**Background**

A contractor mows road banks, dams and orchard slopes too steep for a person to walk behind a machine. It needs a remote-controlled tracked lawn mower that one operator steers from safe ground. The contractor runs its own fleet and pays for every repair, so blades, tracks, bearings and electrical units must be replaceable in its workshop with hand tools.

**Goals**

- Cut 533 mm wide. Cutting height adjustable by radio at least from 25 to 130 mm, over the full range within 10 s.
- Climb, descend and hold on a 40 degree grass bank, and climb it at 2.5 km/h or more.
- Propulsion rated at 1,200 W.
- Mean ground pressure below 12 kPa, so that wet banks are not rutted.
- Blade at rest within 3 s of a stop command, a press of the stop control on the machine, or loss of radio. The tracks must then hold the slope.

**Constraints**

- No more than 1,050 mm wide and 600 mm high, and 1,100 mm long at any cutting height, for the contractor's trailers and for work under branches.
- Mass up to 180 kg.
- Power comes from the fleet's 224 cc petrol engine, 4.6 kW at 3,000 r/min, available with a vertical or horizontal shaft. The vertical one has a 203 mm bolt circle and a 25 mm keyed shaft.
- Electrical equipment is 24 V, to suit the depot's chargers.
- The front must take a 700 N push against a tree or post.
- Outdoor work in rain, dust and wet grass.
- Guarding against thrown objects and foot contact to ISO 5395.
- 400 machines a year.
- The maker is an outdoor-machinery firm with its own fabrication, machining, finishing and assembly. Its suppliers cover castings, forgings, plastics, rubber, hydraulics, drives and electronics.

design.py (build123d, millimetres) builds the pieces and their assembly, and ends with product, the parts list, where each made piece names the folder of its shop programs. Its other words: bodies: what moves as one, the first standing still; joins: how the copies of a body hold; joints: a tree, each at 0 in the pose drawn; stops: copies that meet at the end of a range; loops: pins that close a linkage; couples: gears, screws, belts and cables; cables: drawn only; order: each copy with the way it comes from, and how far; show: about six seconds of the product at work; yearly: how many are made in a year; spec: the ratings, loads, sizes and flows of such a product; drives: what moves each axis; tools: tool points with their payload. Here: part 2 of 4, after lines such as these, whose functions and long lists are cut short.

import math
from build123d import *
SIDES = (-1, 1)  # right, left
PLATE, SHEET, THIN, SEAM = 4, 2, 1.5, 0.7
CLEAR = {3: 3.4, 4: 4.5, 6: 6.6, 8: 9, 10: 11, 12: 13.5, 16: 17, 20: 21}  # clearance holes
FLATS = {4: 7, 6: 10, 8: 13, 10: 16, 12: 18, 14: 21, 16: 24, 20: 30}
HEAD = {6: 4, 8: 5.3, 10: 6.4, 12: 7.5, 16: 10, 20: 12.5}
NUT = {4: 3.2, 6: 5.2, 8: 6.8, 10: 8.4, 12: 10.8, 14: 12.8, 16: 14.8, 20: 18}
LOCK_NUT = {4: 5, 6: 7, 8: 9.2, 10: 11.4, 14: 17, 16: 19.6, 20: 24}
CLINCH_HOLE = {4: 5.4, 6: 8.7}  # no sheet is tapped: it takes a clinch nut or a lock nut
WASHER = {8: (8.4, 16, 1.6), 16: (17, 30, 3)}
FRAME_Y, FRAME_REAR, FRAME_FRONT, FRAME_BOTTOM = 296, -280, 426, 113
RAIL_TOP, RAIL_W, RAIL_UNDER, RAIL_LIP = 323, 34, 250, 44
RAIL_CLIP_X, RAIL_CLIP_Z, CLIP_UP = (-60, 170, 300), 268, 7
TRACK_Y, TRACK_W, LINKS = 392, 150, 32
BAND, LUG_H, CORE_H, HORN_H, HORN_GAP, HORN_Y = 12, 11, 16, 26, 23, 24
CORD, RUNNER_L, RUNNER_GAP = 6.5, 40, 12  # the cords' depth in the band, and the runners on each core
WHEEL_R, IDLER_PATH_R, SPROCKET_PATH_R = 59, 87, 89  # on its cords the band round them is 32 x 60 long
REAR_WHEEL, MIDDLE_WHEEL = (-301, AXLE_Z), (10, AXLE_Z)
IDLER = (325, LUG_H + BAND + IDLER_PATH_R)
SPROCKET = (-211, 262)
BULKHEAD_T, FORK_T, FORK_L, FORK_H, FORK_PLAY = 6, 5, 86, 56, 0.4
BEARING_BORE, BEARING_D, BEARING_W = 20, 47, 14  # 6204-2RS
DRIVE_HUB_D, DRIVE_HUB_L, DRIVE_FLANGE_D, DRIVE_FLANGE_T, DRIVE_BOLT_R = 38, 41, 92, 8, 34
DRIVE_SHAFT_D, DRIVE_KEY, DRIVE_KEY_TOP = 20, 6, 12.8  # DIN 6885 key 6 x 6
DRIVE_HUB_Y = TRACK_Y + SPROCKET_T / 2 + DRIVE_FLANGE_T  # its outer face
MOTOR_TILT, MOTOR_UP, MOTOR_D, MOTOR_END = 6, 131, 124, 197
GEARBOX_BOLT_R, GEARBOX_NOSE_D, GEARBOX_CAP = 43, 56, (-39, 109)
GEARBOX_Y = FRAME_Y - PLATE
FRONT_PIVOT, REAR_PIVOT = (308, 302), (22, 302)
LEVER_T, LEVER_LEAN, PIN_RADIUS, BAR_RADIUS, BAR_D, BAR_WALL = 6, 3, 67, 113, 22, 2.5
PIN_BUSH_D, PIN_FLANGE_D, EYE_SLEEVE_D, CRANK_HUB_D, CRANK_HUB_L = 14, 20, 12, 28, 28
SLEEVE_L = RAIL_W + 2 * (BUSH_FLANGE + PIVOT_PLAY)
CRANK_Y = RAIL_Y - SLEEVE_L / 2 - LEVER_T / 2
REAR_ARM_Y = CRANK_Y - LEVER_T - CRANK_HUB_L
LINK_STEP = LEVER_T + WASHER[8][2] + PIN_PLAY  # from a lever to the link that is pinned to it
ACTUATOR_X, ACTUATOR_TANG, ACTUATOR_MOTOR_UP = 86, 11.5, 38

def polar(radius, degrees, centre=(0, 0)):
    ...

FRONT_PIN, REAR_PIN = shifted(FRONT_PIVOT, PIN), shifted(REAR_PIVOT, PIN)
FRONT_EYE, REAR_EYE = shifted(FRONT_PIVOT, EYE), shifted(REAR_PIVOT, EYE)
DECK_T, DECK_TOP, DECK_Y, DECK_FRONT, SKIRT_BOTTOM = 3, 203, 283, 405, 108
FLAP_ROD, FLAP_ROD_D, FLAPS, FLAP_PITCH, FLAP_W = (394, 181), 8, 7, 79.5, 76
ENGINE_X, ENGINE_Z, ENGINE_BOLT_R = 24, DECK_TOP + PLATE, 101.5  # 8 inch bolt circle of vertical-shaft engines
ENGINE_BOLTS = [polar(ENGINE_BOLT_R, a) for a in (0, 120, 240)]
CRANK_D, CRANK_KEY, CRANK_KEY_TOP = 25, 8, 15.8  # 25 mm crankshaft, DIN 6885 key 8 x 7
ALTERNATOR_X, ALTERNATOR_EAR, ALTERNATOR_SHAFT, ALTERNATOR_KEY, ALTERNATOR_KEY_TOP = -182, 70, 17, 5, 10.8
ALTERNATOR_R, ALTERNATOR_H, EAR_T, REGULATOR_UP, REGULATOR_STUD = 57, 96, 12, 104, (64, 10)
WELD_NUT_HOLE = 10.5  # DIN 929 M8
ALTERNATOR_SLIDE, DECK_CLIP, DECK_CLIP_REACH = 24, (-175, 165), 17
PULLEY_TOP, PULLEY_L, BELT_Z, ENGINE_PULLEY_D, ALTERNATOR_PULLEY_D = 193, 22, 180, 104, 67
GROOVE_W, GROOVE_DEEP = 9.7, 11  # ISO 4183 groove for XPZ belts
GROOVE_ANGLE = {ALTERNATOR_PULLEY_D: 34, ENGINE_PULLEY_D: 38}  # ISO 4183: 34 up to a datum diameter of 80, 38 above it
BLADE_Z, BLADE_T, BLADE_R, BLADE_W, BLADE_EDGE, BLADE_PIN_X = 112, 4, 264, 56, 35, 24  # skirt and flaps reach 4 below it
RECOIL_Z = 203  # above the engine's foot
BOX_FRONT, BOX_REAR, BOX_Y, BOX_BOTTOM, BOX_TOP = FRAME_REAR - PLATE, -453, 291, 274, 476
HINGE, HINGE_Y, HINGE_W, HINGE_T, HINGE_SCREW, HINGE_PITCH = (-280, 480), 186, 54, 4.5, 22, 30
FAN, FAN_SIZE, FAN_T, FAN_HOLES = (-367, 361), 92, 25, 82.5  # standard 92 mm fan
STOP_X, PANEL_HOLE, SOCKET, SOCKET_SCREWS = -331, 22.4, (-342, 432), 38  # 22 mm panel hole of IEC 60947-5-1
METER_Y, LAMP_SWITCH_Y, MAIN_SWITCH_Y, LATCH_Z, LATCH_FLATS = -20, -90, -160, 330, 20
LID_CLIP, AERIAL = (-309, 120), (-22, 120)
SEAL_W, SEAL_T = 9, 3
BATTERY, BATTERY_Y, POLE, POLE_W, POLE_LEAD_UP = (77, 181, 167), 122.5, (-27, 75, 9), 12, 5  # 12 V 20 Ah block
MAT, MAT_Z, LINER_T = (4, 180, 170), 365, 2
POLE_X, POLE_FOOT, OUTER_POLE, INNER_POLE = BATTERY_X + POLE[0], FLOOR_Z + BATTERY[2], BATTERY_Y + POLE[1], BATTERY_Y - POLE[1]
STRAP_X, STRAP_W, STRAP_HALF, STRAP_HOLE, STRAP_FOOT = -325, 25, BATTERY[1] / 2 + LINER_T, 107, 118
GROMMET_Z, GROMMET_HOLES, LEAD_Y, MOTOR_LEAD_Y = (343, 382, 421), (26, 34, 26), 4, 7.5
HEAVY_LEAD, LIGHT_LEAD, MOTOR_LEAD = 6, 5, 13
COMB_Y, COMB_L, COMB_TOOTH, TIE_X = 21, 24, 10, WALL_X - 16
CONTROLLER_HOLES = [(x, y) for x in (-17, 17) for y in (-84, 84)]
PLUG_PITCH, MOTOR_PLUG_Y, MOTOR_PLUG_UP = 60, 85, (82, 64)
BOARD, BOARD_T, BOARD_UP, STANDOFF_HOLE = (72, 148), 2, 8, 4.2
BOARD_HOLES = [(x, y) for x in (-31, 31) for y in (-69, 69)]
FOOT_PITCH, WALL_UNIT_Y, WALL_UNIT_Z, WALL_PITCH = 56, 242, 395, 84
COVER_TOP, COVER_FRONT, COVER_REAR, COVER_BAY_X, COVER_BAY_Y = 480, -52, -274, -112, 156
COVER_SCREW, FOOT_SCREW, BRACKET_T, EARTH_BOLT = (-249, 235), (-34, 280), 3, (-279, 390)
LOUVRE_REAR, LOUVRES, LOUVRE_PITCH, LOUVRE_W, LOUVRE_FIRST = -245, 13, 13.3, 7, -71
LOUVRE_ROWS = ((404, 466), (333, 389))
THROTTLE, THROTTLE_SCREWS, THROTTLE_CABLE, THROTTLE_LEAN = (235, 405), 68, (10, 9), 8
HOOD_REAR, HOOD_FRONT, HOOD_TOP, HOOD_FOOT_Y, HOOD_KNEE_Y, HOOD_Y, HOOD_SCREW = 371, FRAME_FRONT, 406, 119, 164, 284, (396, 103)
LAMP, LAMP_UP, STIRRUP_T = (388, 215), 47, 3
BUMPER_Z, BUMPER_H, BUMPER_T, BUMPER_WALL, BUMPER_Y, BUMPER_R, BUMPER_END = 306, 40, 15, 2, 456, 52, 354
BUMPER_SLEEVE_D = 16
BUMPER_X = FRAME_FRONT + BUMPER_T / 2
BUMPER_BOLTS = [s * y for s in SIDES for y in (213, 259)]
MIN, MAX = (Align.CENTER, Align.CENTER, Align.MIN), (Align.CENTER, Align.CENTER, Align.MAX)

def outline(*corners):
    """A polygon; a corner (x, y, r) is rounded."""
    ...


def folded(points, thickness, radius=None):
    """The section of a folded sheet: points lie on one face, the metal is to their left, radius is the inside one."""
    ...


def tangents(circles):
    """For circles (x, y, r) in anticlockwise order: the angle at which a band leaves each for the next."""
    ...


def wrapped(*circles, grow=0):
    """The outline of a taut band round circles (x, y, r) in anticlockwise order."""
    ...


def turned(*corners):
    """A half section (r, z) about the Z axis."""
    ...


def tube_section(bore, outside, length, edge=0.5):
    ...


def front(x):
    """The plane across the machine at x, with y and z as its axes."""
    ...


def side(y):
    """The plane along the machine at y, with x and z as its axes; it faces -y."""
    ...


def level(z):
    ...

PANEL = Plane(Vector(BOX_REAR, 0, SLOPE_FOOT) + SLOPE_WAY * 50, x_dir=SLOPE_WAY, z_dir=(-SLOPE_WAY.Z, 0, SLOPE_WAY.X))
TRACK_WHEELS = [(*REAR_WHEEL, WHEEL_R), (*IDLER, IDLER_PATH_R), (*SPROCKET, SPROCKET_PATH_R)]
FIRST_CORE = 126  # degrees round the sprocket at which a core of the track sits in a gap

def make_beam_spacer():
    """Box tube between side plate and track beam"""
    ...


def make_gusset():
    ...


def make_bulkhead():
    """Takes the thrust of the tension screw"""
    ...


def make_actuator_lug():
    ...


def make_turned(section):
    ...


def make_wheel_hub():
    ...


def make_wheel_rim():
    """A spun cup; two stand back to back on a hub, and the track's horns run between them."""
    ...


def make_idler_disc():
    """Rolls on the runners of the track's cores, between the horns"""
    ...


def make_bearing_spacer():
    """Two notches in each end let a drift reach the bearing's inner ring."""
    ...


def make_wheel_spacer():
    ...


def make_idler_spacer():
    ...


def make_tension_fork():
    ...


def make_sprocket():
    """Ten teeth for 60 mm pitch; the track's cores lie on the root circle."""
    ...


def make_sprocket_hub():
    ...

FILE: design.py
def make_cover():
    """Roofs the gearmotors; its two fronts stand on the rails."""
    knee, toe = COVER_FRONT - 2 * SHEET, FOOT_SCREW[0] + 10
    with BuildPart() as wing:
        section = folded([(toe, RAIL_TOP + SHEET), (COVER_FRONT, RAIL_TOP + SHEET), (COVER_FRONT, COVER_TOP), (knee - 10, COVER_TOP)], SHEET)
        extrude(side(COVER_BAY_Y) * section, FRAME_Y - COVER_BAY_Y, dir=(0, 1, 0))
        hem, foot = RAIL_TOP + 2 * SHEET, FOOT_SCREW[1]
        face = outline((COVER_BAY_Y, COVER_TOP), (COVER_BAY_Y, hem, 18), (foot - 11, hem), (foot - 11, RAIL_TOP), (foot + 11, RAIL_TOP),
                       (foot + 11, hem), (FRAME_Y, hem), (FRAME_Y, COVER_TOP))
        extrude(front(COVER_FRONT) * face, 40, both=True, mode=Mode.INTERSECT)
        with Locations((*FOOT_SCREW, RAIL_TOP + SHEET)):
            Hole(CLEAR[6] / 2, SHEET)
    with BuildPart() as cover:
        with BuildSketch(level(COVER_TOP)):
            add(outline((knee, FRAME_Y), (COVER_REAR, FRAME_Y, 22), (COVER_REAR, -FRAME_Y, 22), (knee, -FRAME_Y), (knee, -COVER_BAY_Y),
                        (COVER_BAY_X, -COVER_BAY_Y, 20), (COVER_BAY_X, COVER_BAY_Y, 20), (knee, COVER_BAY_Y)))
            with Locations(*[(COVER_SCREW[0], s * COVER_SCREW[1]) for s in SIDES]):
                Circle(CLEAR[6] / 2, mode=Mode.SUBTRACT)
        extrude(amount=-SHEET)
        add(wing.part)
        mirror(wing.part, Plane.XZ)
        with BuildSketch(front(COVER_FRONT)):
            with Locations(THROTTLE), GridLocations(THROTTLE_SCREWS, 0, 2, 1):
                Circle(CLINCH_HOLE[4] / 2)
        extrude(amount=-SHEET, mode=Mode.SUBTRACT)
    return cover.part


def make_louvre_panel(window, shut):
    """window: the opening (x, z, width, height) at the gearbox's cap; shut: the lower slots that it replaces."""
    top, bottom, edge = COVER_TOP - SHEET, RAIL_TOP + 2 * SHEET - 2, COVER_FRONT - SHEET
    with BuildPart() as panel:
        with BuildSketch(Plane.XZ):
            add(outline((LOUVRE_REAR, bottom), (edge, bottom), (edge, top, SHEET), (LOUVRE_REAR, top)))
            for row, (low, high) in enumerate(LOUVRE_ROWS):
                with Locations(*[(LOUVRE_FIRST - k * LOUVRE_PITCH, (low + high) / 2) for k in range(LOUVRES) if not (row and k in shut)]):
                    SlotOverall(high - low, LOUVRE_W, rotation=90, mode=Mode.SUBTRACT)
            with Locations(window[:2]):
                RectangleRounded(*window[2:], 6, mode=Mode.SUBTRACT)
        extrude(amount=SHEET / 2, both=True)
    return panel.part


def make_right_louvre_panel():
    return make_louvre_panel((LOUVRE_REAR, 352, 56, 82), (11, 12))


def make_left_louvre_panel():
    return make_louvre_panel((LOUVRE_FIRST - 7 * LOUVRE_PITCH, 363, 36, 48), (6, 7, 8))


HOOD_SHAPE = [(HOOD_Y, HOOD_TOP), (HOOD_KNEE_Y, HOOD_TOP), (HOOD_FOOT_Y, RAIL_TOP + SHEET)]


def make_lamp_hood():
    """One strip roofs both lamps."""
    with BuildPart() as hood:
        section = folded([*HOOD_SHAPE, *[(-y, z) for y, z in HOOD_SHAPE[::-1]]], SHEET)
        extrude(front(HOOD_REAR) * section, HOOD_FRONT - HOOD_REAR, dir=(1, 0, 0))
        with Locations(*[(HOOD_SCREW[0], s * HOOD_SCREW[1], RAIL_TOP + SHEET) for s in SIDES]):
            Hole(CLEAR[8] / 2, SHEET)
    return hood.part


def make_lamp_guard():
    bottom = BUMPER_Z + BUMPER_H / 2 + 1
    lean = (HOOD_KNEE_Y - HOOD_FOOT_Y) / (HOOD_TOP - RAIL_TOP - SHEET)
    with BuildPart() as guard:
        with BuildSketch(Plane.YZ):
            add(outline((HOOD_KNEE_Y - lean * (HOOD_TOP - bottom), bottom), (HOOD_Y - 29, bottom, 3), (HOOD_Y, HOOD_TOP - 31, 8), (HOOD_Y, HOOD_TOP),
                        (HOOD_KNEE_Y, HOOD_TOP, 2 * SHEET)))
            for k in range(5):
                z = bottom + 13 + 10.5 * k
                inner, outer = HOOD_KNEE_Y + 14 - lean * (HOOD_TOP - z), min(HOOD_Y - 44 + 6.5 * k, HOOD_Y - 22)
                with Locations(((inner + outer) / 2, z)):
                    SlotOverall(outer - inner, 6.5, mode=Mode.SUBTRACT)
        extrude(amount=SHEET / 2, both=True)
    return guard.part


def make_bumper():
    with BuildPart() as bumper:
        with BuildLine() as path:
            FilletPolyline((BUMPER_END, -BUMPER_Y), (BUMPER_X, -BUMPER_Y), (BUMPER_X, BUMPER_Y), (BUMPER_END, BUMPER_Y), radius=BUMPER_R)
        with BuildSketch(Plane((BUMPER_END, -BUMPER_Y, 0), x_dir=(0, 1, 0), z_dir=(1, 0, 0))):
            RectangleRounded(BUMPER_T, BUMPER_H, 2 * BUMPER_WALL)
            RectangleRounded(BUMPER_T - 2 * BUMPER_WALL, BUMPER_H - 2 * BUMPER_WALL, BUMPER_WALL, mode=Mode.SUBTRACT)
        sweep(path=path.wire())
        with BuildSketch(front(BUMPER_X)):
            with Locations(*[(y, 0) for y in BUMPER_BOLTS]):
                Circle(CLEAR[10] / 2)
        extrude(amount=BUMPER_T / 2, mode=Mode.SUBTRACT)
        with BuildSketch(front(BUMPER_X)):  # the sleeves go in from behind
            with Locations(*[(y, 0) for y in BUMPER_BOLTS]):
                Circle((BUMPER_SLEEVE_D + 0.5) / 2)
        extrude(amount=-BUMPER_T / 2, mode=Mode.SUBTRACT)
    return bumper.part


BUMPER_SLEEVE = tube_section(10.5, BUMPER_SLEEVE_D, BUMPER_T - BUMPER_WALL)


def make_bumper_sleeve():
    """Keeps the bolt from crushing the tube."""
    return make_turned(BUMPER_SLEEVE)


def make_bumper_plug():
    """Its ribs grip the inside of the tube, which lies along x from 0."""
    inside = BUMPER_T - 2 * BUMPER_WALL, BUMPER_H - 2 * BUMPER_WALL
    with BuildPart() as plug:
        with BuildSketch(Plane.YZ):
            RectangleRounded(BUMPER_T, BUMPER_H, 2 * BUMPER_WALL)
        extrude(amount=-4)
        fillet(plug.edges().group_by(Axis.X)[0], 1.5)
        with BuildSketch(Plane.YZ):
            RectangleRounded(inside[0] - 2, inside[1] - 2, BUMPER_WALL)
        extrude(amount=12)
        with BuildSketch(*[front(x) for x in (2, 5.5, 9)]):
            RectangleRounded(inside[0] + 0.06, inside[1] + 0.06, BUMPER_WALL)
        extrude(amount=1)
    return plug.part


def make_relay_board():
    with BuildPart() as board:
        with BuildSketch():
            Rectangle(*BOARD)
            with Locations(*BOARD_HOLES):
                Circle(3.2 / 2, mode=Mode.SUBTRACT)
        extrude(amount=BOARD_T)
    return board.part


# ---------------------------------------------------------------- bought units: track and gearmotor

def track_stations():
    """A place on the track's inner face every half pitch: its z points outward and its x along the track."""
    leave, runs = tangents(TRACK_WHEELS), []
    for k, (x, z, r) in enumerate(TRACK_WHEELS):
        after = TRACK_WHEELS[(k + 1) % 3]
        runs.append((math.radians((leave[k] - leave[k - 1]) % 360) * (r + CORD), k, True))
        runs.append((math.dist(polar(r, leave[k], (x, z)), polar(after[2], leave[k], after)), k, False))
    length = sum(run[0] for run in runs)
    start = sum(run[0] for run in runs[:4]) + math.radians((FIRST_CORE - leave[1]) % 360) * (SPROCKET_PATH_R + CORD)
    for n in range(2 * LINKS):
        s = (start + n * length / (2 * LINKS)) % length
        for span, k, on_wheel in runs:
            if s <= span:
                break
            s -= span
        x, z, r = TRACK_WHEELS[k]
        angle = leave[k - 1] + math.degrees(s / (r + CORD)) if on_wheel else leave[k]
        x, z = polar(0 if on_wheel else s, angle + 90, polar(r, angle, (x, z)))
        yield Pos(x, 0, z) * Rot(0, 90 - angle, 0)


def make_track():
    """Rubber band with two rows of staggered lugs outside, and steel cores with runners and guide horns inside."""
    crown = [(-13, 19), (1, 19), (3, 28), (20, 29), (20, 39), (5, 43), (2, 51), (5, 60), (-9, 60), (-7, 48), (-14, 32)]
    root = [(-19, 13), (7, 13), (9, 22), (27, 23), (27, 45), (13, 49), (11, 56), (17, 74), (-21, 74), (-16, 51), (-21, 33)]
    with BuildPart() as lug:
        loft([level(BAND - 6) * outline(*root), level(BAND + LUG_H) * outline(*crown)], ruled=True)
    with BuildPart() as core:
        extrude(side(0) * outline((-12, 2), (-7, -CORE_H), (7, -CORE_H), (12, 2)), HORN_GAP / 2 + 1, both=True)
        for s in SIDES:
            runner = outline((-15, 2), (-RUNNER_L / 2, -CORE_H), (RUNNER_L / 2, -CORE_H), (15, 2))
            extrude(side(s * RUNNER_GAP / 2) * runner, (HORN_GAP - RUNNER_GAP) / 2, dir=(0, s, 0))
            extrude(side(s * HORN_GAP / 2) * outline((-17, 2), (-8, -HORN_H), (8, -HORN_H), (17, 2)), HORN_Y - HORN_GAP / 2, dir=(0, s, 0))
    with BuildPart() as mark:  # a lozenge on the middle rib
        extrude(level(BAND) * outline((-14, 0), (0, -8), (14, 0), (0, 8)), 3, dir=(0, 0, 1))
    stations = list(track_stations())
    with BuildPart() as track:
        extrude(side(0) * wrapped(*TRACK_WHEELS, grow=BAND), TRACK_W / 2, both=True)
        extrude(side(0) * wrapped(*TRACK_WHEELS, grow=BAND + 2), 11, both=True)
        extrude(side(0) * wrapped(*TRACK_WHEELS), TRACK_W / 2, both=True, mode=Mode.SUBTRACT)
        add([*[at * core.part for at in stations[::2]], *[at * lug.part for at in stations[::2]],
             *[at * Rot(0, 0, 180) * lug.part for at in stations[1::2]], *[at * mark.part for at in stations[::2]]])
        with Locations((0, 0, 0)):  # the floor flattens the lugs that meet it
            Box(1000, 2 * TRACK_W, 20, align=MAX, mode=Mode.SUBTRACT)
    return track.part


def make_gearbox():
    """Two-stage spur gearbox about its output; it bolts on at y = 0 and its nose points to -y."""
    with BuildPart() as gearbox:
        extrude(side(8) * wrapped((0, 0, 55), (0, MOTOR_UP, MOTOR_D / 2 + 3)), 42, dir=(0, 1, 0))
        fillet(gearbox.edges().group_by(Axis.Y)[0], 5)
        with BuildSketch(side(0)):
            Circle(52)
        extrude(amount=-12)
        with BuildSketch(side(0)):
            Circle(GEARBOX_NOSE_D / 2)
        extrude(amount=62)
        chamfer(gearbox.edges().group_by(Axis.Y)[0], 2)
        with BuildSketch(side(-1)):  # rubber cap over the brake release
            with Locations(GEARBOX_CAP):
                Circle(16)
        extrude(amount=-12)
        with BuildSketch(side(-1)):
            with Locations(GEARBOX_CAP):
                Circle(11)
                Circle(6, mode=Mode.SUBTRACT)
        extrude(amount=-4, mode=Mode.SUBTRACT)
        with BuildSketch(side(-62)):
            Circle(25.1 / 2)
        extrude(amount=-100, mode=Mode.SUBTRACT)
        with Locations(side(0)), PolarLocations(GEARBOX_BOLT_R, 4, start_angle=45):
            Hole(8 / 2, 22)  # M8
    return gearbox.part


def make_track_motor():
    with BuildPart() as motor:
        with BuildSketch(side(50)):
            with Locations((0, MOTOR_UP)):
                Circle(MOTOR_D / 2 - 3)
                with PolarLocations(MOTOR_D / 2 - 3, 30):
                    Rectangle(6, 5)
        extrude(amount=-105)
        with BuildSketch(side(155)):  # brake and Hall sensors under the end cap
            with Locations((0, MOTOR_UP)):
                Circle(MOTOR_D / 2)
        extrude(amount=155 - MOTOR_END)
        fillet(motor.edges().group_by(Axis.Y)[-1], 8)
        with Locations(side(MOTOR_END)), Locations((0, MOTOR_UP)):
            Cylinder(9, 8, align=MAX)  # plug
            with PolarLocations(46, 4, start_angle=45):  # the cap's screws
                Cone(3, 4.5, 2.5, align=MAX)
        with BuildSketch(side(MOTOR_END)), Locations((0, MOTOR_UP)):  # and its ring of vents
            with PolarLocations(29, 12):
                SlotOverall(16, 4)
        extrude(amount=2, mode=Mode.SUBTRACT)
    return motor.part


SHAFT_SHOULDER = DRIVE_HUB_Y - DRIVE_HUB_L - GEARBOX_Y
SHAFT_END = SHAFT_SHOULDER + DRIVE_HUB_L + 24

def make_output_shaft():
    """z runs outward from the gearbox's mounting face."""
    seat, r = SHAFT_SHOULDER + DRIVE_HUB_L - 1, DRIVE_SHAFT_D / 2 - 0.01
    with BuildPart() as shaft:
        revolve(turned((0, -37.9), (12.5, -37.9), (12.5, SHAFT_SHOULDER), (r, SHAFT_SHOULDER), (r, seat - 0.5), (r - 0.5, seat), (7, seat),
                       (7, SHAFT_END - 1), (6, SHAFT_END), (0, SHAFT_END)), Axis.Z)
        with BuildSketch(front(DRIVE_KEY_TOP - DRIVE_KEY - 0.3)):
            with Locations((0, SHAFT_SHOULDER + 20)):
                SlotOverall(32, DRIVE_KEY, rotation=90)
        extrude(amount=DRIVE_KEY, mode=Mode.SUBTRACT)
        with Locations((0, 0, SHAFT_END - 7)):
            Cylinder(3.2 / 2, 20, rotation=(0, 90, 0), mode=Mode.SUBTRACT)
    return shaft.part


def make_key(width, height, length):
    with BuildPart() as key:
        with BuildSketch(Plane.YZ):
            SlotOverall(length, width, rotation=90)
        extrude(amount=height)
    return key.part


def make_castle_nut():
    with BuildPart() as nut:
        add(make_nut(14, 11))
        Cylinder(9.5, 16, align=MIN)
        Hole(7)
        with Locations((0, 0, 11)), PolarLocations(0, 3):
            Box(30, 3.6, 6, align=MIN, mode=Mode.SUBTRACT)
    return nut.part


def make_split_pin():
    with BuildPart() as pin:
        Cylinder(1.45, 22, rotation=(0, 90, 0))
        with Locations((12.8, 0, 0)):
            Torus(2.4, 1.1)
        with Locations((-10.7, 0, 0)):  # its legs, spread
            Cylinder(1.1, 14, rotation=(90, 0, 0))
    return pin.part


# ---------------------------------------------------------------- bought units: engine, about the crankshaft at its foot

CYLINDER_Y, CYLINDER_Z, SHROUD_UNDER = 36, 84, 140
SHROUD_KNEE, SHROUD_SLOPE, FILLER = 105, 9, (-56, -113)
RECOIL_R, RECOIL_SCREW_R, RECOIL_RIM, SHIELD_SCREW = 103, 96, 4, (100, -100, 114)
CASE_R, BRAKE, BRAKE_R = 86, (-88, 51), 14
SHROUD_PLAN = [(-104, -108, 50), (70, -108, 200), (238, -76, 30), (238, 72, 26), (70, 108, 200), (-104, 108, 80)]


def make_crankcase():
    with BuildPart() as case:
        revolve(turned((0, -10), (28, -10), (28, 0), (60, 0), (60, 6), (CASE_R, 20, 10), (CASE_R, SHROUD_UNDER), (0, SHROUD_UNDER)), Axis.Z)
        for foot in ENGINE_BOLTS:
            extrude(wrapped((0, 0, 30), (*foot, 13)), 24)
        with Locations((60, CYLINDER_Y, CYLINDER_Z)):  # barrel, cooling fins and head
            Box(160, 70, 66, align=(Align.MIN, Align.CENTER, Align.CENTER))
        with BuildSketch(*[front(x) for x in range(100, 210, 10)]):
            with Locations((CYLINDER_Y, CYLINDER_Z)):
                RectangleRounded(96, 92, 12)
        extrude(amount=3)
        with Locations(Plane((196, CYLINDER_Y + 34, CYLINDER_Z + 16), z_dir=(0.5, 1, 0))):  # spark plug and its cap
            Cylinder(7, 30, align=MIN)
            with Locations((0, 0, 30)):
                Cone(10, 8.5, 26, align=MIN)
        with Locations((40, -96, 40)):  # starter motor
            Cylinder(28, 92, align=MIN)
        with Locations((*FILLER, 60)):  # oil filler and dipstick
            Cylinder(11, 76, align=MIN)
            Box(24, 60, 24, align=(Align.CENTER, Align.MIN, Align.MIN))
        neck = Plane((*FILLER, 130), x_dir=(1, 0, 0), z_dir=(0, -0.5, 1))
        with Locations(neck):
            Cylinder(9.5, 32, align=MIN)
        with BuildSketch(neck.offset(30)):
            Circle(18)
            with PolarLocations(20, 10):
                Circle(3.5, mode=Mode.SUBTRACT)
        extrude(amount=14)
        with Locations((0, 0, -10)):
            Cylinder(30.1 / 2, 146, align=MIN, mode=Mode.SUBTRACT)
        with Locations((0, 0, 107.9)):  # flywheel's room
            Cylinder(76, 22.2, align=MIN, mode=Mode.SUBTRACT)
        with Locations(*ENGINE_BOLTS):
            Cylinder(8 / 2, 22, align=MIN, mode=Mode.SUBTRACT)  # M8
    return case.part


def make_valve_cover():
    middle = (CYLINDER_Y + 6, CYLINDER_Z)
    with BuildPart() as cover:
        with BuildSketch(front(220)), Locations(middle):  # flange
            RectangleRounded(102, 78, 8)
        extrude(amount=3)
        with BuildSketch(front(223)), Locations(middle):
            RectangleRounded(90, 68, 18)
        extrude(amount=23, taper=8)
        fillet(cover.edges().group_by(Axis.X)[-1], 5)
        with BuildSketch(front(246)), Locations(middle):
            add(outline((-32, -20, 4), (32, -20, 6), (32, 22, 4), (-32, 2, 4)))
        extrude(amount=1.5)
        with BuildSketch(front(223)), Locations(middle), GridLocations(88, 64, 2, 2):
            RegularPolygon(5.8, 6)
        extrude(amount=7)
    return cover.part


def make_shroud():
    """The fan housing: it falls toward the nose, with a raised panel, two blended chevrons and three vents a side."""
    nose = Plane(Pos(SHROUD_KNEE, 0, RECOIL_Z) * Rot(0, SHROUD_SLOPE, 0))
    with BuildPart() as shroud:
        extrude(level(SHROUD_UNDER) * outline(*SHROUD_PLAN), RECOIL_Z - SHROUD_UNDER, dir=(0, 0, 1))
        fall = outline((-120, SHROUD_UNDER), (250, SHROUD_UNDER), polar(147, -SHROUD_SLOPE, (SHROUD_KNEE, RECOIL_Z)), (SHROUD_KNEE, RECOIL_Z, 60), (-120, RECOIL_Z))
        extrude(side(0) * fall, 120, both=True, mode=Mode.INTERSECT)
        rim = [e for e in shroud.edges() if e.bounding_box().min.Z > SHROUD_UNDER + 20 and not (e.length > 100 and abs(e.center().Y) < 5 and 90 < e.center().X < 120)]
        fillet(rim, 12)
        for foot, crest, low, high in (
                ([(-10, -74), (118, -47, 12), (118, 47, 12), (-10, 74)], [(-6, -65), (108, -39, 6), (108, 39, 6), (-6, 65)], -3, 2.5),
                ([(-16, -62), (52, 0, 12), (-16, 62)], [(-14, -46), (36, 0, 10), (-14, 46)], -3, 5),
                ([(26, -47), (102, 0, 5), (26, 47), (66, 0, 8)], [(42, -33), (86, 0, 4), (42, 33), (77, 0, 6)], 2, 5.5)):
            loft([nose.offset(low) * outline(*foot), nose.offset(high) * outline(*crest)], ruled=True)
        with BuildSketch(level(RECOIL_Z)):  # the starter's seat
            Circle(RECOIL_R + 3)
        extrude(amount=12, mode=Mode.SUBTRACT)
        with BuildSketch(level(RECOIL_Z)):
            with Locations(*[(x, s * 86) for x in (72, 84, 96) for s in SIDES]):
                SlotOverall(20, 5, rotation=90)
        extrude(amount=-8, mode=Mode.SUBTRACT)
        with Locations((*FILLER, SHROUD_UNDER)):
            Cylinder(14, 16, align=MIN, mode=Mode.SUBTRACT)
    return shroud.part


def make_recoil_starter():
    """A pressed dome: five grilles between six scallops, of which three take the screws."""
    height, base, top = 44, 95, 76
    with BuildPart() as hollow:
        revolve(turned((0, 0), (base - 2, 0), (top - 2, height - 3, 6), (0, height - 3)), Axis.Z)
        with PolarLocations(RECOIL_SCREW_R, 6):
            Cylinder(11, height, align=MIN, mode=Mode.SUBTRACT)
    with BuildPart() as starter:
        revolve(turned((0, 0), (RECOIL_R, 0), (RECOIL_R, RECOIL_RIM), (base, RECOIL_RIM), (top, height, 9), (0, height + 1)), Axis.Z)
        with PolarLocations(RECOIL_SCREW_R, 6):
            Cylinder(9.5, RECOIL_RIM, align=MIN)
        extrude(level(18) * outline((-20, -74), (-64, -74, 4), (-70, -30), (-20, -30)), 20, dir=(0, 0, 1))  # fairing of the rope guide
        add(hollow.part, mode=Mode.SUBTRACT)
        with Locations((0, 0, RECOIL_RIM)), PolarLocations(RECOIL_SCREW_R, 6):
            Cylinder(8.5, height, align=MIN, mode=Mode.SUBTRACT)
        with Locations((0, 0, RECOIL_RIM)), PolarLocations(RECOIL_SCREW_R, 3, start_angle=60):
            Cylinder(CLEAR[6] / 2, RECOIL_RIM, align=MAX, mode=Mode.SUBTRACT)
        with BuildSketch(*[level(z) for z in range(7, 36, 6)]):  # the skirt's grilles, but behind the rope guide
            for k in (0, 1, 2, 4, 5):
                with PolarLocations(0, 4, start_angle=60 * k + 13.5, angular_range=44):
                    Polygon((70, -5.9), (110, -9.7), (110, 9.7), (70, 5.9), align=None)
        extrude(amount=4.8, mode=Mode.SUBTRACT)
        with BuildSketch(level(height - 4)):  # and three fans of slots on top
            for k in range(3):
                with PolarLocations(0, 13, start_angle=120 * k + 74, angular_range=112):
                    Polygon((36, -1.7), (66, -3.7), (66, 3.7), (36, 1.7), align=None)
        extrude(amount=6, mode=Mode.SUBTRACT)
        Cylinder(32, height + 2, align=MIN)
        with Locations((0, 0, height + 2)):  # the badge's seat
            Cylinder(29.5, 0.8, align=MAX, mode=Mode.SUBTRACT)
        Cylinder(66, 26, align=MIN)  # rope reel
        guide = Plane((-46, -60, 28), x_dir=(0, 0, 1), z_dir=(-1, -0.15, 0))  # rope guide, ferrule and grip
        with Locations(guide):
            Cone(7, 9.5, 60, align=MIN)
        with Locations(guide.offset(24)):
            Cylinder(9, 5, align=MIN)
        with BuildSketch(guide.offset(56)):
            SlotOverall(54, 21, rotation=90)
        extrude(amount=15, taper=10)
    return starter.part


def make_engine_screw():
    with BuildPart() as screw:
        Cone(7, 6, 1.5, align=MIN)
        add(make_hexagon(6, 6.5))
    return screw.part


def make_air_cleaner():
    with BuildPart() as cleaner:
        plan = [(62, 114, 24), (226, 77, 24), (226, 168, 40), (62, 176, 30)]
        extrude(level(118) * outline(*plan), 84, dir=(0, 0, 1))
        fillet(cleaner.edges().group_by(Axis.Z)[-1], 20)
        fillet(cleaner.edges().group_by(Axis.Z)[0], 10)
        with BuildSketch(level(136)):  # the lid's seam
            add(outline(*plan))
            offset(amount=2)
        extrude(amount=3)
        with Locations((149, 134, 202)):  # knob
            Cylinder(17.5, 3, align=MIN)
        with BuildSketch(level(205)):
            with Locations((149, 134)):
                Circle(17)
                with PolarLocations(21, 6):
                    Circle(6, mode=Mode.SUBTRACT)
        extrude(amount=10, taper=6)
        add([make_crankcase(), make_valve_cover()], mode=Mode.SUBTRACT)
    return cleaner.part


def make_carburettor():
    with BuildPart() as carburettor:
        with Locations((135, 84, CYLINDER_Z + 6)):
            Box(34, 66, 34, align=(Align.CENTER, Align.MIN, Align.CENTER))
        with Locations((135, 128, 46)):  # float bowl and air horn
            Cylinder(21, 72, align=MIN)
        with Locations((20, 128, 104)):  # throttle bracket and governor link
            Box(100, 26, 3, align=(Align.MIN, Align.CENTER, Align.MIN))
        with Locations((28, 134, 104)):
            Box(16, 14, 44, align=MIN)
        with Locations((28, 140, 148)):
            Box(20, 40, 3, align=MIN)
    return carburettor.part


def make_muffler():
    with BuildPart() as muffler:
        with Locations((170, -98, 78)):
            Box(124, 100, 104)
        fillet(muffler.edges(), 18)
        with Locations((170, -12, CYLINDER_Z)):  # port
            Box(40, 40, 36, align=(Align.CENTER, Align.MAX, Align.CENTER))
        with BuildSketch(side(SHIELD_SCREW[1])), Locations((SHIELD_SCREW[0] + 8, SHIELD_SCREW[2])):  # the heat shield's ear
            SlotCenterToCenter(16, 16)
        extrude(amount=-3)
        with BuildSketch(front(232)):  # outlet
            with Locations((-118, 70)):
                Circle(17)
                Circle(11, mode=Mode.SUBTRACT)
        extrude(amount=8)
    return muffler.part


def make_fuel_tank():
    with BuildPart() as tank:
        with BuildSketch(level(104)):
            add(outline((-146, -98, 26), (-104, -98, 6), (-104, 44), (-88, 86), (-56, 110, 6), (-56, 146, 16), (-122, 146, 30), (-146, 70, 30)))
        extrude(amount=78)
        fillet(tank.edges().group_by(Axis.Z)[-1], 5)
        with Locations((-92, 118, 182)):
            Cylinder(18, 18, align=MIN)
        with BuildSketch(level(198)):  # filler cap
            with Locations((-92, 118)):
                Circle(27)
                with PolarLocations(30, 10):
                    Circle(5, mode=Mode.SUBTRACT)
        extrude(amount=20)
        with Locations((-110, 0, 110)):  # its mount on the crankcase
            Box(24, 30, 24, align=(Align.MIN, Align.CENTER, Align.MIN))
        extrude(level(SHROUD_UNDER) * outline(*SHROUD_PLAN), RECOIL_Z - SHROUD_UNDER, dir=(0, 0, 1), mode=Mode.SUBTRACT)
    return tank.part


def make_flywheel_brake():
    """A spring presses its shoe on the flywheel and closes the ignition's earthing switch; the solenoid holds both off"""
    with BuildPart() as brake:
        with Locations((*BRAKE, 46)):
            Cylinder(BRAKE_R, 50, align=MIN)
            Cylinder(4, 54, align=MIN)
        extrude(level(99) * wrapped((*BRAKE, 7), (-70, 40, 7)), 3, dir=(0, 0, 1))  # lever to the shoe
        extrude(level(60) * wrapped((*BRAKE, 10), (-66, 38, 14)), 20, dir=(0, 0, 1))  # bracket
        Cylinder(CASE_R, SHROUD_UNDER, align=MIN, mode=Mode.SUBTRACT)
    return brake.part


CRANK_SHOULDER, CRANK_END = PULLEY_TOP - ENGINE_Z, BLADE_Z + BLADE_T + 4 - ENGINE_Z
CRANK_KEY_Z, CRANK_KEY_L = CRANK_SHOULDER - 36, 63


def make_crankshaft():
    r = CRANK_D / 2 - 0.01
    with BuildPart() as shaft:
        revolve(turned((5, CRANK_END), (r - 1, CRANK_END), (r, CRANK_END + 1), (r, CRANK_SHOULDER), (15, CRANK_SHOULDER), (15, 108), (72, 108),
                       (72, 130), (15, 130), (15, 135.9), (0, 135.9), (0, CRANK_END + 32), (5, CRANK_END + 32)), Axis.Z)
        with BuildSketch(front(CRANK_KEY_TOP - 7.3)):
            with Locations((0, CRANK_KEY_Z)):
                SlotOverall(CRANK_KEY_L, CRANK_KEY, rotation=90)
        extrude(amount=8, mode=Mode.SUBTRACT)
    return shaft.part


def make_alternator():
    """It slides on two slotted ears, whose bolts are reached from above"""
    with BuildPart() as alternator:
        with BuildSketch():
            RectangleRounded(ALTERNATOR_SLIDE + 26, 2 * ALTERNATOR_EAR + 26, 12)
            with GridLocations(0, 2 * ALTERNATOR_EAR, 1, 2):
                SlotCenterToCenter(ALTERNATOR_SLIDE, CLEAR[8], mode=Mode.SUBTRACT)
        extrude(amount=EAR_T)
        with BuildSketch():
            Circle(ALTERNATOR_R - 5)
            with PolarLocations(ALTERNATOR_R - 4, 24):
                Rectangle(8, 5)
        extrude(amount=76)
        Cylinder(ALTERNATOR_R - 6, ALTERNATOR_H, align=MIN)
        with Locations((0, 0, 80)), PolarLocations(ALTERNATOR_R - 11, 12):  # its fan's outlets
            Box(22, 11, 10, align=MIN, mode=Mode.SUBTRACT)
        with Locations((0, 0, 80)), PolarLocations(34, 12):  # and inlets, under the regulator
            Cylinder(6, ALTERNATOR_H, align=MIN, mode=Mode.SUBTRACT)
        Cylinder(20, 6, align=MAX)
        with Locations((0, 0, -6)):
            Cylinder(22.1 / 2, 86, align=MIN, mode=Mode.SUBTRACT)
        with Locations((0, 0, 19.9)):  # the magnets' room
            Cylinder(29, 44.2, align=MIN, mode=Mode.SUBTRACT)
        add(Pos(0, 0, REGULATOR_UP) * make_regulator(), mode=Mode.SUBTRACT)
    return alternator.part


def make_regulator():
    """The alternator's finned head: a stud on each side, and the output fuse over the left one"""
    reach, up = REGULATOR_STUD
    with BuildPart() as regulator:
        Cylinder(46, 16, align=MIN)
        for z, width, depth in ((0, 24, 12), (-12, 32, 4)):  # its foot, held in the end shield
            with BuildSketch(level(z)):
                RectangleRounded(width, width, 4)
            extrude(amount=-depth)
        with Locations((0, 0, 16)), GridLocations(0, 8, 1, 7):
            Box(70, 2.5, 10, align=MIN)
        with Locations((0, 35, 16)):
            Box(36, 12, 8, align=MIN)
        with Locations((0, 0, up)):
            Cylinder(3, 2 * reach + 8, rotation=(90, 0, 0))
            Cylinder(5.5, 2 * reach - 8, rotation=(90, 0, 0))
    return regulator.part


ALTERNATOR_SHOULDER = PULLEY_TOP - DECK_TOP
ALTERNATOR_END = ALTERNATOR_SHOULDER - PULLEY_L - 20


def make_alternator_rotor():
    r, seat = ALTERNATOR_SHAFT / 2 - 0.01, ALTERNATOR_SHOULDER - PULLEY_L + 1
    with BuildPart() as rotor:
        revolve(turned((0, ALTERNATOR_END), (6, ALTERNATOR_END), (7, ALTERNATOR_END + 1), (7, seat), (r, seat), (r, ALTERNATOR_SHOULDER),
                       (11, ALTERNATOR_SHOULDER), (11, 20), (28, 20), (28, 64), (11, 64), (11, 79.9), (0, 79.9)), Axis.Z)
        with BuildSketch(front(ALTERNATOR_KEY_TOP - ALTERNATOR_KEY - 0.3)):
            with Locations((0, ALTERNATOR_SHOULDER - 10)):
                SlotOverall(16, ALTERNATOR_KEY, rotation=90)
        extrude(amount=6, mode=Mode.SUBTRACT)
    return rotor.part


def make_belt():
    wheels = (ENGINE_X, 0, ENGINE_PULLEY_D / 2), (ALTERNATOR_X, 0, ALTERNATOR_PULLEY_D / 2)
    with BuildPart() as belt:
        narrow = GROOVE_W / 2 - 8 * math.tan(math.radians(GROOVE_ANGLE[ENGINE_PULLEY_D] / 2))  # its flanks bulge round the small pulley
        section = outline((0, -GROOVE_W / 2), (0, GROOVE_W / 2), (-8, narrow), (-8, -narrow))
        sweep(Pos(ENGINE_X + ENGINE_PULLEY_D / 2, 0, 0) * (Plane.XZ * section), wrapped(*wheels).face().outer_wire())
    return belt.part


# ---------------------------------------------------------------- bought units: actuator, about its rear eye

def make_actuator_drive():
    """Gear housing and motor."""
    housing = (0, -6, 19), (0, ACTUATOR_MOTOR_UP, 23.5)
    with BuildPart() as drive:
        extrude(front(14) * wrapped(*housing), 22, dir=(1, 0, 0))
        fillet(drive.edges().group_by(Axis.X)[0], 3)
        with BuildSketch(front(36)):
            RectangleRounded(36, 38, 5)
        extrude(amount=28)
        with BuildSketch(front(36)):
            with Locations((0, ACTUATOR_MOTOR_UP + 1)):
                Circle(22)
        extrude(amount=102)
        fillet(drive.edges().group_by(Axis.X)[-1], 3)
        with Locations(front(138)), Locations((0, ACTUATOR_MOTOR_UP + 1)):
            Cone(10, 8, 6, align=MIN)
            with GridLocations(0, 30, 1, 2):
                Cylinder(3, 2, align=MIN)
            with Locations((0, 0, 6)):
                Cylinder(3, 1, align=MAX, mode=Mode.SUBTRACT)
        with BuildSketch(front(42), front(131)), Locations((0, ACTUATOR_MOTOR_UP + 1)):  # seams of the motor's collar and end cap
            Circle(22.2)
            Circle(21.4, mode=Mode.SUBTRACT)
        extrude(amount=SEAM, mode=Mode.SUBTRACT)
        with BuildSketch(front(25)):  # and of the housing's halves
            add(wrapped(*housing, grow=1))
            add(wrapped(*housing, grow=-SEAM), mode=Mode.SUBTRACT)
        extrude(amount=SEAM, mode=Mode.SUBTRACT)
        with BuildSketch(*[side(s * 18) for s in SIDES]), Locations((47, 0)):  # a pocket between the screw bosses
            RectangleRounded(20, 20, 3)
        extrude(amount=2, both=True, mode=Mode.SUBTRACT)
        with Locations(front(14)), Locations((0, ACTUATOR_MOTOR_UP + 8)):  # cable gland
            Cylinder(5.5, 11, align=MAX)
        with BuildSketch(front(14)), Locations((0, ACTUATOR_MOTOR_UP + 8)):
            RegularPolygon(7.5, 6)
        extrude(amount=-5)
        with BuildSketch(Plane.XZ):
            with Locations((5, 0)):
                SlotOverall(30, 20)
            Circle(8.2 / 2, mode=Mode.SUBTRACT)
        extrude(amount=ACTUATOR_TANG / 2, both=True)
        add(make_actuator_tube(), mode=Mode.SUBTRACT)
        with Locations(front(30)):
            Cylinder(20.1 / 2, 34, align=MIN, mode=Mode.SUBTRACT)
    return drive.part


def make_actuator_tube():
    with BuildPart() as tube:
        with BuildSketch(front(64)):
            RectangleRounded(31, 33, 8)
            with GridLocations(33, 14, 2, 2):
                Circle(2.5, mode=Mode.SUBTRACT)
        extrude(amount=84)
        with BuildSketch(front(148)):  # wiper cap
            RectangleRounded(33, 35, 8)
            with GridLocations(22, 33, 2, 2):
                Circle(4)
        extrude(amount=12)
        with Locations(front(160)):  # its ring and screws
            Cylinder(13, 1.5, align=MIN)
            with GridLocations(22, 33, 2, 2):
                Cone(2.8, 2, 1.6, align=MIN)
        for x, width in ((54, 30), (59, 25)):  # its foot, held in the gear housing
            with BuildSketch(front(x)):
                RectangleRounded(width, width, 4)
            extrude(amount=5)
        with Locations(front(54)):
            Cylinder(20.1 / 2, 108, align=MIN, mode=Mode.SUBTRACT)
    return tube.part


def make_actuator_rod():
    """About its eye."""
    with BuildPart() as rod:
        with Locations(front(-5)):
            Cylinder(10, 150, align=MAX)
        Cylinder(11, SLEEVE_L - 2, rotation=(90, 0, 0))
        Cylinder(EYE_SLEEVE_D / 2, SLEEVE_L, rotation=(90, 0, 0), mode=Mode.SUBTRACT)
    return rod.part


# ---------------------------------------------------------------- bought units: electrics and fittings

def make_battery():
    with BuildPart() as battery:
        Box(*BATTERY, align=MIN)
        fillet(battery.edges().filter_by(Axis.Z), 3)
        chamfer(battery.edges().filter_by(Plane.XY), 1.5)
        with Locations((POLE[0], 0, BATTERY[2])), GridLocations(0, 2 * POLE[1], 1, 2):
            Box(POLE_W, POLE_W, POLE[2], align=MIN)
    return battery.part


def make_pole_boot():
    """Stretched over a pole and its lug; the lead leaves by the sleeve, along y"""
    with BuildPart() as boot:
        Box(POLE_W + 6, POLE_W + 6, POLE[2] + 5, align=MIN)
        fillet(boot.edges().group_by(Axis.Z)[-1], 2.5)
        with Locations(side(0)), Locations((0, POLE_LEAD_UP)):
            Cylinder(4.5, 18, align=MAX)
            Cylinder(HEAVY_LEAD / 2 + 0.1, 18, align=MAX, mode=Mode.SUBTRACT)
        Box(POLE_W - 0.08, POLE_W - 0.08, POLE[2], align=MIN, mode=Mode.SUBTRACT)
    return boot.part


def make_lid_seal():
    """Foam strip 4.5 thick, as the lid squeezes it"""
    with BuildPart() as seal:
        Box(SEAL_W, 2 * BOX_Y, SEAL_T, align=(Align.MIN, Align.CENTER, Align.MIN))
    return seal.part


def make_strap_liner():
    """Foam tape 3 thick, as the strap squeezes it"""
    inner, top, foot = BATTERY[1] / 2, BATTERY[2], 3 * SHEET
    half = [(inner, top), (inner, foot), (STRAP_HALF, foot), (STRAP_HALF, top + LINER_T, SHEET)]
    with BuildPart() as liner:
        extrude(front(0) * outline(*half, *[(-y, *more) for y, *more in half[::-1]]), STRAP_W / 2, both=True)
    return liner.part


def foot_plate(length, width, holes):
    with BuildSketch() as foot:
        RectangleRounded(length, width, 3)
        with Locations(*holes):
            Circle(CLEAR[4] / 2, mode=Mode.SUBTRACT)
    return foot.sketch


FOOT_HOLES = [(k * FOOT_PITCH / 2, 0) for k in SIDES]
WALL_HOLES = [(k * WALL_PITCH / 2, 0) for k in SIDES]


def make_controller():
    with BuildPart() as controller:
        extrude(foot_plate(52, 180, CONTROLLER_HOLES), 3)
        Box(40, 154, 92, align=MIN)
        with Locations((-23, 0, 10)), GridLocations(0, 12, 1, 13):  # fins
            Box(8, 3, 82, align=MIN)
        with Locations((0, 0, 92)), GridLocations(0, PLUG_PITCH, 1, 3):  # plugs: minus, signal, plus
            Box(16, 18, 8, align=MIN)
        with Locations(side(MOTOR_PLUG_Y)), Locations(*[(0, z) for z in MOTOR_PLUG_UP]):  # and one for each motor with its brake
            Cylinder(8.5, 8, align=MIN)
    return controller.part


def make_receiver():
    with BuildPart() as receiver:
        extrude(foot_plate(66, 26, FOOT_HOLES), 3)
        Box(42, 26, 18, align=MIN)
        with Locations((-14, 0, 18)):
            Cylinder(3.2, 9, align=MIN)  # SMA socket
        with Locations((10, 0, 18)):
            Box(12, 20, 6, align=MIN)
    return receiver.part


def make_aerial():
    """A sealed dome outside the steel box, on a threaded neck"""
    return make_turned([(0, -14), (10, -14), (11, -13), (11, 0), (22, 0), (20, 14, 6), (0, 14)])


def make_solenoid():
    """Two studs on a square cap over a plated can; the main contactor has the same case."""
    with BuildPart() as solenoid:
        extrude(foot_plate(68, 26, FOOT_HOLES), 3)
        Cylinder(19, 40, align=MIN)
        with BuildSketch(level(40)):
            RectangleRounded(40, 46, 6)
        extrude(amount=18)
        with Locations((0, 0, 58)):
            with GridLocations(0, 28, 1, 2):
                Cylinder(3, 16, align=MIN)
                Cylinder(6, 5, align=MIN)
            with GridLocations(26, 0, 2, 1):
                Cylinder(2.5, 8, align=MIN)
    return solenoid.part


def make_fuse_box():
    """Two blade fuses stand side by side between the studs"""
    with BuildPart() as holder:
        extrude(foot_plate(96, 30, WALL_HOLES), 3)
        Box(68, 30, 18, align=MIN)
        with Locations((0, 0, 18)), GridLocations(44, 0, 2, 1):
            Cylinder(4, 8, align=MIN)
        with Locations((0, 0, 18)), GridLocations(14, 0, 2, 1):
            Box(5, 19, 8, align=MIN)
    return holder.part


def make_fan():
    with BuildPart() as fan:
        with BuildSketch():
            RectangleRounded(FAN_SIZE, FAN_SIZE, 5)
            Circle(44, mode=Mode.SUBTRACT)
            with GridLocations(FAN_HOLES, FAN_HOLES, 2, 2):
                Circle(4.3 / 2, mode=Mode.SUBTRACT)
        extrude(amount=FAN_T)
        with Locations((0, 0, 3)):
            Cylinder(17, FAN_T - 3, align=MIN)
        with Locations((0, 0, FAN_T - 2)), PolarLocations(0, 2):
            Box(90, 5, 2, align=MIN)
        with Locations((0, 0, 12)), PolarLocations(29, 7):
            Box(27, 24, 1.5, rotation=(35, 0, 0))
    return fan.part


def make_stop_switch():
    """Yellow plate and collar, threaded neck and contact block."""
    return make_turned([(0, -42), (10, -42), (10, -14), (11, -14), (11, 0), (30, 0), (30, 1.5), (15, 1.5), (15, 9), (0, 9)])


def make_stop_mushroom():
    return make_turned([(0, 9), (13, 9), (15, 13), (19.5, 14), (19.5, 24, 4), (0, 25)])


def make_main_switch():
    with BuildPart() as switch:
        revolve(turned((0, -34), (10, -34), (10, -14), (11, -14), (11, 0), (15, 0), (14, 3), (0, 3)), Axis.Z)
        Box(24, 5, 7, align=MIN)
    return switch.part


def make_panel_nut():
    with BuildPart() as nut:
        with BuildSketch():
            RegularPolygon(13.5, 8, major_radius=False)
            Circle(11, mode=Mode.SUBTRACT)
        extrude(amount=5)
    return nut.part


def make_meter():
    with BuildPart() as meter:
        Box(29, 48, 3, align=MIN)
        Box(26, 45, 20, align=MAX)
        for s in SIDES:  # snap barbs
            extrude(front(0) * outline((s * 22, -THIN), (s * 23.2, -THIN), (s * 22, -10)), 4, both=True)
    return meter.part


def make_lamp_switch():
    with BuildPart() as switch:
        Box(21, 15, 2, align=MIN)
        Box(19, 12.7, 11, align=MAX)
        Box(7.8, 4.8, 17.1, align=MAX)
        extrude(side(0) * outline((-8.3, 2), (8.3, 2), (8.3, 5), (-8.3, 2.2)), 5, both=True)
    return switch.part


def make_charging_socket():
    with BuildPart() as socket:
        extrude(foot_plate(48, 26, [(k * SOCKET_SCREWS / 2, 0) for k in SIDES]), 3)
        with BuildSketch():
            RectangleRounded(25.6, 21.6, 2)
        extrude(amount=-22)
        with BuildSketch(level(3)):  # rain flap
            RectangleRounded(27, 30, 4)
        extrude(amount=5)
    return socket.part


def make_grommet(hole, wall, *leads):
    """leads: a hole (x, y, d) that closes round each."""
    r = hole / 2
    with BuildPart() as grommet:
        revolve(turned((0, -wall - 3), (r - 0.5, -wall - 3), (r + 0.8, -wall), (r, -wall), (r, 0), (r + 3, 0), (r + 3, 2), (0, 2)), Axis.Z)
        for x, y, d in leads:
            with Locations((x, y)):
                Hole(d / 2)
    return grommet.part


def make_wall_grommet(lead):
    return make_grommet(GROMMET_HOLES[0], SHEET, *[(a * LEAD_Y, b * LEAD_Y, lead) for a in SIDES for b in SIDES])


def make_motor_grommet():
    return make_grommet(GROMMET_HOLES[1], SHEET, *[(s * MOTOR_LEAD_Y, 0, MOTOR_LEAD) for s in SIDES])


def make_cable_tie(*bundle):
    """Round a tooth of the comb and a bundle of circles (y, z, r), in anticlockwise order"""
    corners = [(COMB_Y + SHEET / 2, k * COMB_TOOTH / 2, 0.05) for k in SIDES]
    with BuildPart() as tie:
        extrude(front(0) * wrapped(*corners, *bundle, grow=1.2), 2.4, both=True)
        extrude(front(0) * wrapped(*corners, *bundle), 2.4, both=True, mode=Mode.SUBTRACT)
    return tie.part


def make_cable_clip():
    """Sticks on at z = 0; the leads run along y"""
    with BuildPart() as clip:
        Box(19, 19, 2, align=MIN)
        with BuildSketch(Plane.XZ), Locations((0, CLIP_UP)):
            Circle(6.5)
            Circle(4.9, mode=Mode.SUBTRACT)
        extrude(amount=3, both=True)
    return clip.part


def make_deck_clip():
    """A cushioned P-clip about its bolt; two leads run along x through its loop"""
    with BuildPart() as clip:
        with BuildSketch(Plane.YZ):
            add(outline((-DECK_CLIP_REACH, 0), (7, 0), (7, 2), (-DECK_CLIP_REACH, 2)))
            with Locations((-DECK_CLIP_REACH, 8.5)):
                Circle(8.5)
                Circle(6.3, mode=Mode.SUBTRACT)
        extrude(amount=7.5, both=True)
        Hole(CLEAR[6] / 2, 2)
    return clip.part


def make_lamp():
    """A finned work lamp on its stirrup."""
    with BuildPart() as lamp:
        with BuildSketch(front(-6)):
            with Locations((0, LAMP_UP)):
                RectangleRounded(80, 60, 8)
        extrude(amount=27)
        for x, size in ((18, (72, 52, 6)), (20, (69, 49, 4.5))):  # the lens lies behind its bezel
            with BuildSketch(front(x)):
                with Locations((0, LAMP_UP)):
                    RectangleRounded(*size)
            extrude(amount=2, mode=Mode.SUBTRACT)
        with BuildSketch(front(-6)):
            with Locations((0, LAMP_UP)):
                RectangleRounded(72, 52, 8)
        extrude(amount=-24)
        with Locations((-30, 0, LAMP_UP)), GridLocations(0, 8, 1, 9):
            Box(22, 3, 46)
        extrude(front(0) * folded([(-43, LAMP_UP + 6), (-43, 0), (43, 0), (43, LAMP_UP + 6)], STIRRUP_T), 12, both=True)
        with Locations((0, 0, LAMP_UP)):
            Cylinder(5, 92, rotation=(90, 0, 0))
        Hole(CLEAR[8] / 2, STIRRUP_T)
    return lamp.part


def make_lamp_lens():
    with BuildPart() as lens:
        with BuildSketch(front(18)):
            with Locations((0, LAMP_UP)):
                RectangleRounded(72, 52, 6)
        extrude(amount=2)
        with Locations((19, 0, LAMP_UP)), GridLocations(22, 22, 1, 3), Locations((0, 0, -12), (0, 0, 12)):
            Cone(9, 5, 5, rotation=(0, 90, 0), align=MIN)
    return lens.part


def make_hinge_leaf(on_lid):
    """About the pin: the lid's leaf has the middle knuckle, the box's leaf the outer two and the pin."""
    face, knuckle = BOX_TOP - HINGE[1], HINGE_W / 3
    with BuildPart() as leaf:
        with Locations((-5, 0, face) if on_lid else (face, 0, -5)):
            if on_lid:
                Box(29, HINGE_W, HINGE_T, align=(Align.MAX, Align.CENTER, Align.MIN))
            else:
                Box(HINGE_T, HINGE_W, 29, align=(Align.MIN, Align.CENTER, Align.MAX))
        with BuildSketch(*([side(0)] if on_lid else [side(s * knuckle) for s in SIDES])):
            Circle(4.5)
            with Locations((-4, face + HINGE_T / 2) if on_lid else (face + HINGE_T / 2, -4)):
                Rectangle(*((8, HINGE_T) if on_lid else (HINGE_T, 8)))
        extrude(amount=knuckle / 2 - 0.1, both=True)
        Cylinder(2.05 if on_lid else 2, HINGE_W - 1, rotation=(90, 0, 0), mode=Mode.SUBTRACT if on_lid else Mode.ADD)
        with BuildSketch(level(face) if on_lid else front(face)):
            with Locations(*[(-HINGE_SCREW, k * HINGE_PITCH / 2)[::1 if on_lid else -1] for k in SIDES]):
                Circle(4 / 2 if on_lid else CLEAR[4] / 2)
        extrude(amount=HINGE_T, mode=Mode.SUBTRACT)
    return leaf.part


def make_latch_body():
    """Its flange lies outside the lid; two flats on its thread keep it from turning"""
    with BuildPart() as body:
        revolve(turned((5.05, -9), (11, -9), (11, 0), (14, 0), (13, 3), (5.05, 3)), Axis.Z)
        with GridLocations(0, LATCH_FLATS + 2, 1, 2):
            Box(20, 2, 9, align=MAX, mode=Mode.SUBTRACT)
    return body.part


def make_latch_insert():
    """Its star knob turns the cam, and is the grip that lifts the lid."""
    with BuildPart() as insert:
        revolve(turned((0, -9.1), (5, -9.1), (5, 3.1), (9, 3.1), (8, 14), (0, 14)), Axis.Z)
        Box(7, 7, 12, align=MAX)
        with BuildSketch(level(14)) as star:
            Circle(21)
            with PolarLocations(23, 7):
                Circle(6.5, mode=Mode.SUBTRACT)
            fillet(star.vertices(), 2)
        extrude(amount=10)
        chamfer(insert.edges().group_by(Axis.Z)[-1], 1)
    return insert.part


def make_latch_cam():
    with BuildPart() as cam:
        revolve(turned((0, -15), (5, -15), (5, -12), (8, -12), (8, -9.1), (0, -9.1)), Axis.Z)
        extrude(side(0) * outline((0, -12), (20, -12), (20, -7.8), (32, -7.8), (32, -4.8), (17, -4.8), (17, -9.1), (0, -9.1)), 7, both=True)
        Box(7, 7, 12, align=MAX, mode=Mode.SUBTRACT)
    return cam.part


def make_throttle_base():
    """z points forward from the cover's face, y up."""
    with BuildPart() as base:
        extrude(foot_plate(THROTTLE_SCREWS + 14, 16, [(k * THROTTLE_SCREWS / 2, 0) for k in SIDES]), 3)
        revolve(turned((0, 0), (19, 0), (19, 16), (6, 16), (6, 28), (17, 28), (17, 33, 2), (5, 34), (5, 37), (0, 37)), Axis.Z)
        with Locations((-12, THROTTLE_CABLE[0], THROTTLE_CABLE[1])):  # cable adjuster
            Cylinder(4, 44, rotation=(0, -90, 0), align=MIN)
    return base.part

def make_throttle_lever():
    with BuildPart() as lever:
        for up, forward, lean, width, depth in ((17, 22, 0, 29, 11), (36, 22.5, 5, 25, 13), (52, 26, 30, 24, 17), (60, 37, 70, 28, 18), (61, 50, 90, 24, 12)):
            with BuildSketch(Plane(Pos(0, up, forward) * Rot(lean - 90, 0, 0))):
                RectangleRounded(width, depth, 0.4 * depth)
        loft()
        extrude(level(16.1) * wrapped((0, 0, 20), (0, 10, 17)), 11.8, dir=(0, 0, 1))
        Cylinder(6.05, 60, mode=Mode.SUBTRACT)
    return lever.part


# ---------------------------------------------------------------- standard parts

def make_hexagon(d, height):
    flats = FLATS[d]
    with BuildPart() as hexagon:
        with BuildSketch():
            RegularPolygon(flats / 2, 6, major_radius=False)
        extrude(amount=height)
        edge = 0.06 * flats
        revolve(turned((0, 0), (flats / 2, 0), (0.6 * flats, edge), (0.6 * flats, height - edge), (flats / 2, height), (0, height)), Axis.Z, mode=Mode.INTERSECT)
    return hexagon.part


def make_bolt(d, length, thread=None):
    """With thread, the shank above it is plain and a little under size."""
    with BuildPart() as bolt:
        add(make_hexagon(d, HEAD[d]))
        plain = [(d / 2, thread - length), (d / 2 - 0.02, thread - length), (d / 2 - 0.02, 0)] if thread else [(d / 2, 0)]
        revolve(turned((0, -length), (d / 2 - 0.6, -length), (d / 2, 0.6 - length), *plain, (0, 0)), Axis.Z)
    return bolt.part


def make_nut(d, height=None, lock=False):
    with BuildPart() as nut:
        add(make_hexagon(d, height or NUT[d]))
        if lock:
            with Locations((0, 0, NUT[d])):
                Cone(0.47 * FLATS[d], 0.4 * FLATS[d], LOCK_NUT[d] - NUT[d], align=MIN)
        Hole(d / 2)
    return nut.part


def make_clinch_nut(d):
    body, height = {4: (7.9, 2), 6: (11, 4)}[d]
    return make_turned([(d / 2, -0.9), (CLINCH_HOLE[d] / 2, -0.9), (CLINCH_HOLE[d] / 2, 0), (body / 2, 0), (body / 2, height), (d / 2, height)])


def make_weld_nut():
    """M8; its pilot stands in the sheet's hole."""
    with BuildPart() as nut:
        with BuildSketch():
            RegularPolygon(14 / 2, 6, major_radius=False)
        extrude(amount=6.5)
        Cylinder(WELD_NUT_HOLE / 2 - 0.1, 0.8, align=MAX)
        Hole(8 / 2)
    return nut.part


def make_set_screw(d, length):
    with BuildPart() as screw:
        revolve(turned((0, -length), (0.4 * d, -length), (d / 2, 0.1 * d - length), (d / 2, 0), (0, 0)), Axis.Z)
        with BuildSketch():
            RegularPolygon(d / 4, 6, major_radius=False)
        extrude(amount=-0.52 * d, mode=Mode.SUBTRACT)
    return screw.part


def make_ring(bore, outside, height):
    with BuildPart() as ring:
        Cylinder(outside / 2, height, align=MIN)
        Hole(bore / 2)
    return ring.part


def make_pan_screw(d, length):
    head, height = {3: (5.6, 2.4), 4: (8, 3.1), 6: (12, 4.6)}[d]
    with BuildPart() as screw:
        revolve(turned((0, -length), (d / 2 - 0.4, -length), (d / 2, 0.4 - length), (d / 2, 0), (head / 2, 0), (head / 2, height, 0.55 * height), (0, height)), Axis.Z)
        with Locations((0, 0, height)), PolarLocations(0, 2, angular_range=180):
            Box(0.55 * head, 0.2 * d, 0.55 * height, align=MAX, mode=Mode.SUBTRACT)
    return screw.part


def make_dowel(d, length):
    return make_turned([(0, 0), (d / 2 - 0.5, 0), (d / 2, 0.5), (d / 2, length - 0.5), (d / 2 - 0.5, length), (0, length)])


# ---------------------------------------------------------------- places

UP, DOWN, AHEAD, BACK = (0, 0, 1), (0, 0, -1), (1, 0, 0), (-1, 0, 0)


def out(s):
    return (0, s, 0)


def facing(point, way):
    """A place whose z points the given way; its x lies along the machine unless z does."""
    return Plane(point, x_dir=(0, 1, 0) if way[0] else AHEAD, z_dir=way).location


def point(spot, y):
    return (spot[0], y, spot[1])


def at(spot, y):
    return Pos(*point(spot, y))


def outward(spot, s, y):
    return facing(point(spot, s * y), out(s))


def inward(spot, s, y):
    return facing(point(spot, s * y), out(-s))


def gearmotor(s):
    """Both sides take the same unit, turned half round."""
    return at(SPROCKET, s * GEARBOX_Y) * Rot(0, MOTOR_TILT, 0) * Rot(0, 0, 90 + 90 * s)


def on_sprocket(s, y):
    """Along the output shaft, turned so that a gap of the sprocket meets a core of the track."""
    return at(SPROCKET, s * y) * Rot(0, -FIRST_CORE, 0) * Rot(-90 * s, 0, 0)


def on_panel(y, up=0):
    return PANEL.location * Pos(up, y, 0)


WHEELS = [(s, spot) for s in SIDES for spot in (REAR_WHEEL, MIDDLE_WHEEL, IDLER)]
ROAD_WHEELS = [(s, spot) for s, spot in WHEELS if spot != IDLER]
PIVOTS = [(s, spot) for spot in (FRONT_PIVOT, REAR_PIVOT) for s in SIDES]
DECK_PINS = [(s, spot, y) for spot, y in ((FRONT_EYE, CRANK_Y), (REAR_EYE, REAR_ARM_Y)) for s in SIDES]
TIE_PINS = [(s, spot) for spot in (FRONT_PIN, REAR_PIN) for s in SIDES]
FLAP_Y = [(k - (FLAPS - 1) / 2) * FLAP_PITCH for k in range(FLAPS)]
ON_ENGINE, ON_ALTERNATOR = Pos(ENGINE_X, 0, ENGINE_Z), Pos(ALTERNATOR_X, 0, DECK_TOP)
ON_THROTTLE, ON_LATCH = facing((COVER_FRONT, *THROTTLE), AHEAD), Plane((BOX_REAR, 0, LATCH_Z), x_dir=DOWN, z_dir=BACK).location
FORK_X, LUG_Y, TIE_Y = IDLER[0] - FORK_L, (ACTUATOR_TANG + 0.5 + PLATE) / 2, CRANK_Y - LINK_STEP
HALF, THIN_WASHER, PIVOT_WASHER = LEVER_T / 2, WASHER[8][2], WASHER[16][2]
END_Y, ON_AERIAL = BOX_Y + SHEET, on_panel(*AERIAL[::-1])
POLES = [(-OUTER_POLE, -1), (-INNER_POLE, 1), (INNER_POLE, -1), (OUTER_POLE, 1)]  # each with the way that its lead leaves

if __name__ == "__main__":
    gusset, lug, spacer_tube, bulkhead = make_gusset(), make_actuator_lug(), make_beam_spacer(), make_bulkhead()
    hub, rim, disc, fork = make_wheel_hub(), make_wheel_rim(), make_idler_disc(), make_tension_fork()
    inner_ring, outer_ring = make_ring(BEARING_BORE, 28.6, BEARING_W), make_ring(28.8, BEARING_D, BEARING_W)
    bearing_spacer, wheel_spacer, idler_spacer = make_bearing_spacer(), make_wheel_spacer(), make_idler_spacer()
    track, sprocket, sprocket_hub = make_track(), make_sprocket(), make_sprocket_hub()
    gearbox, motor, shaft = make_gearbox(), make_track_motor(), make_output_shaft()
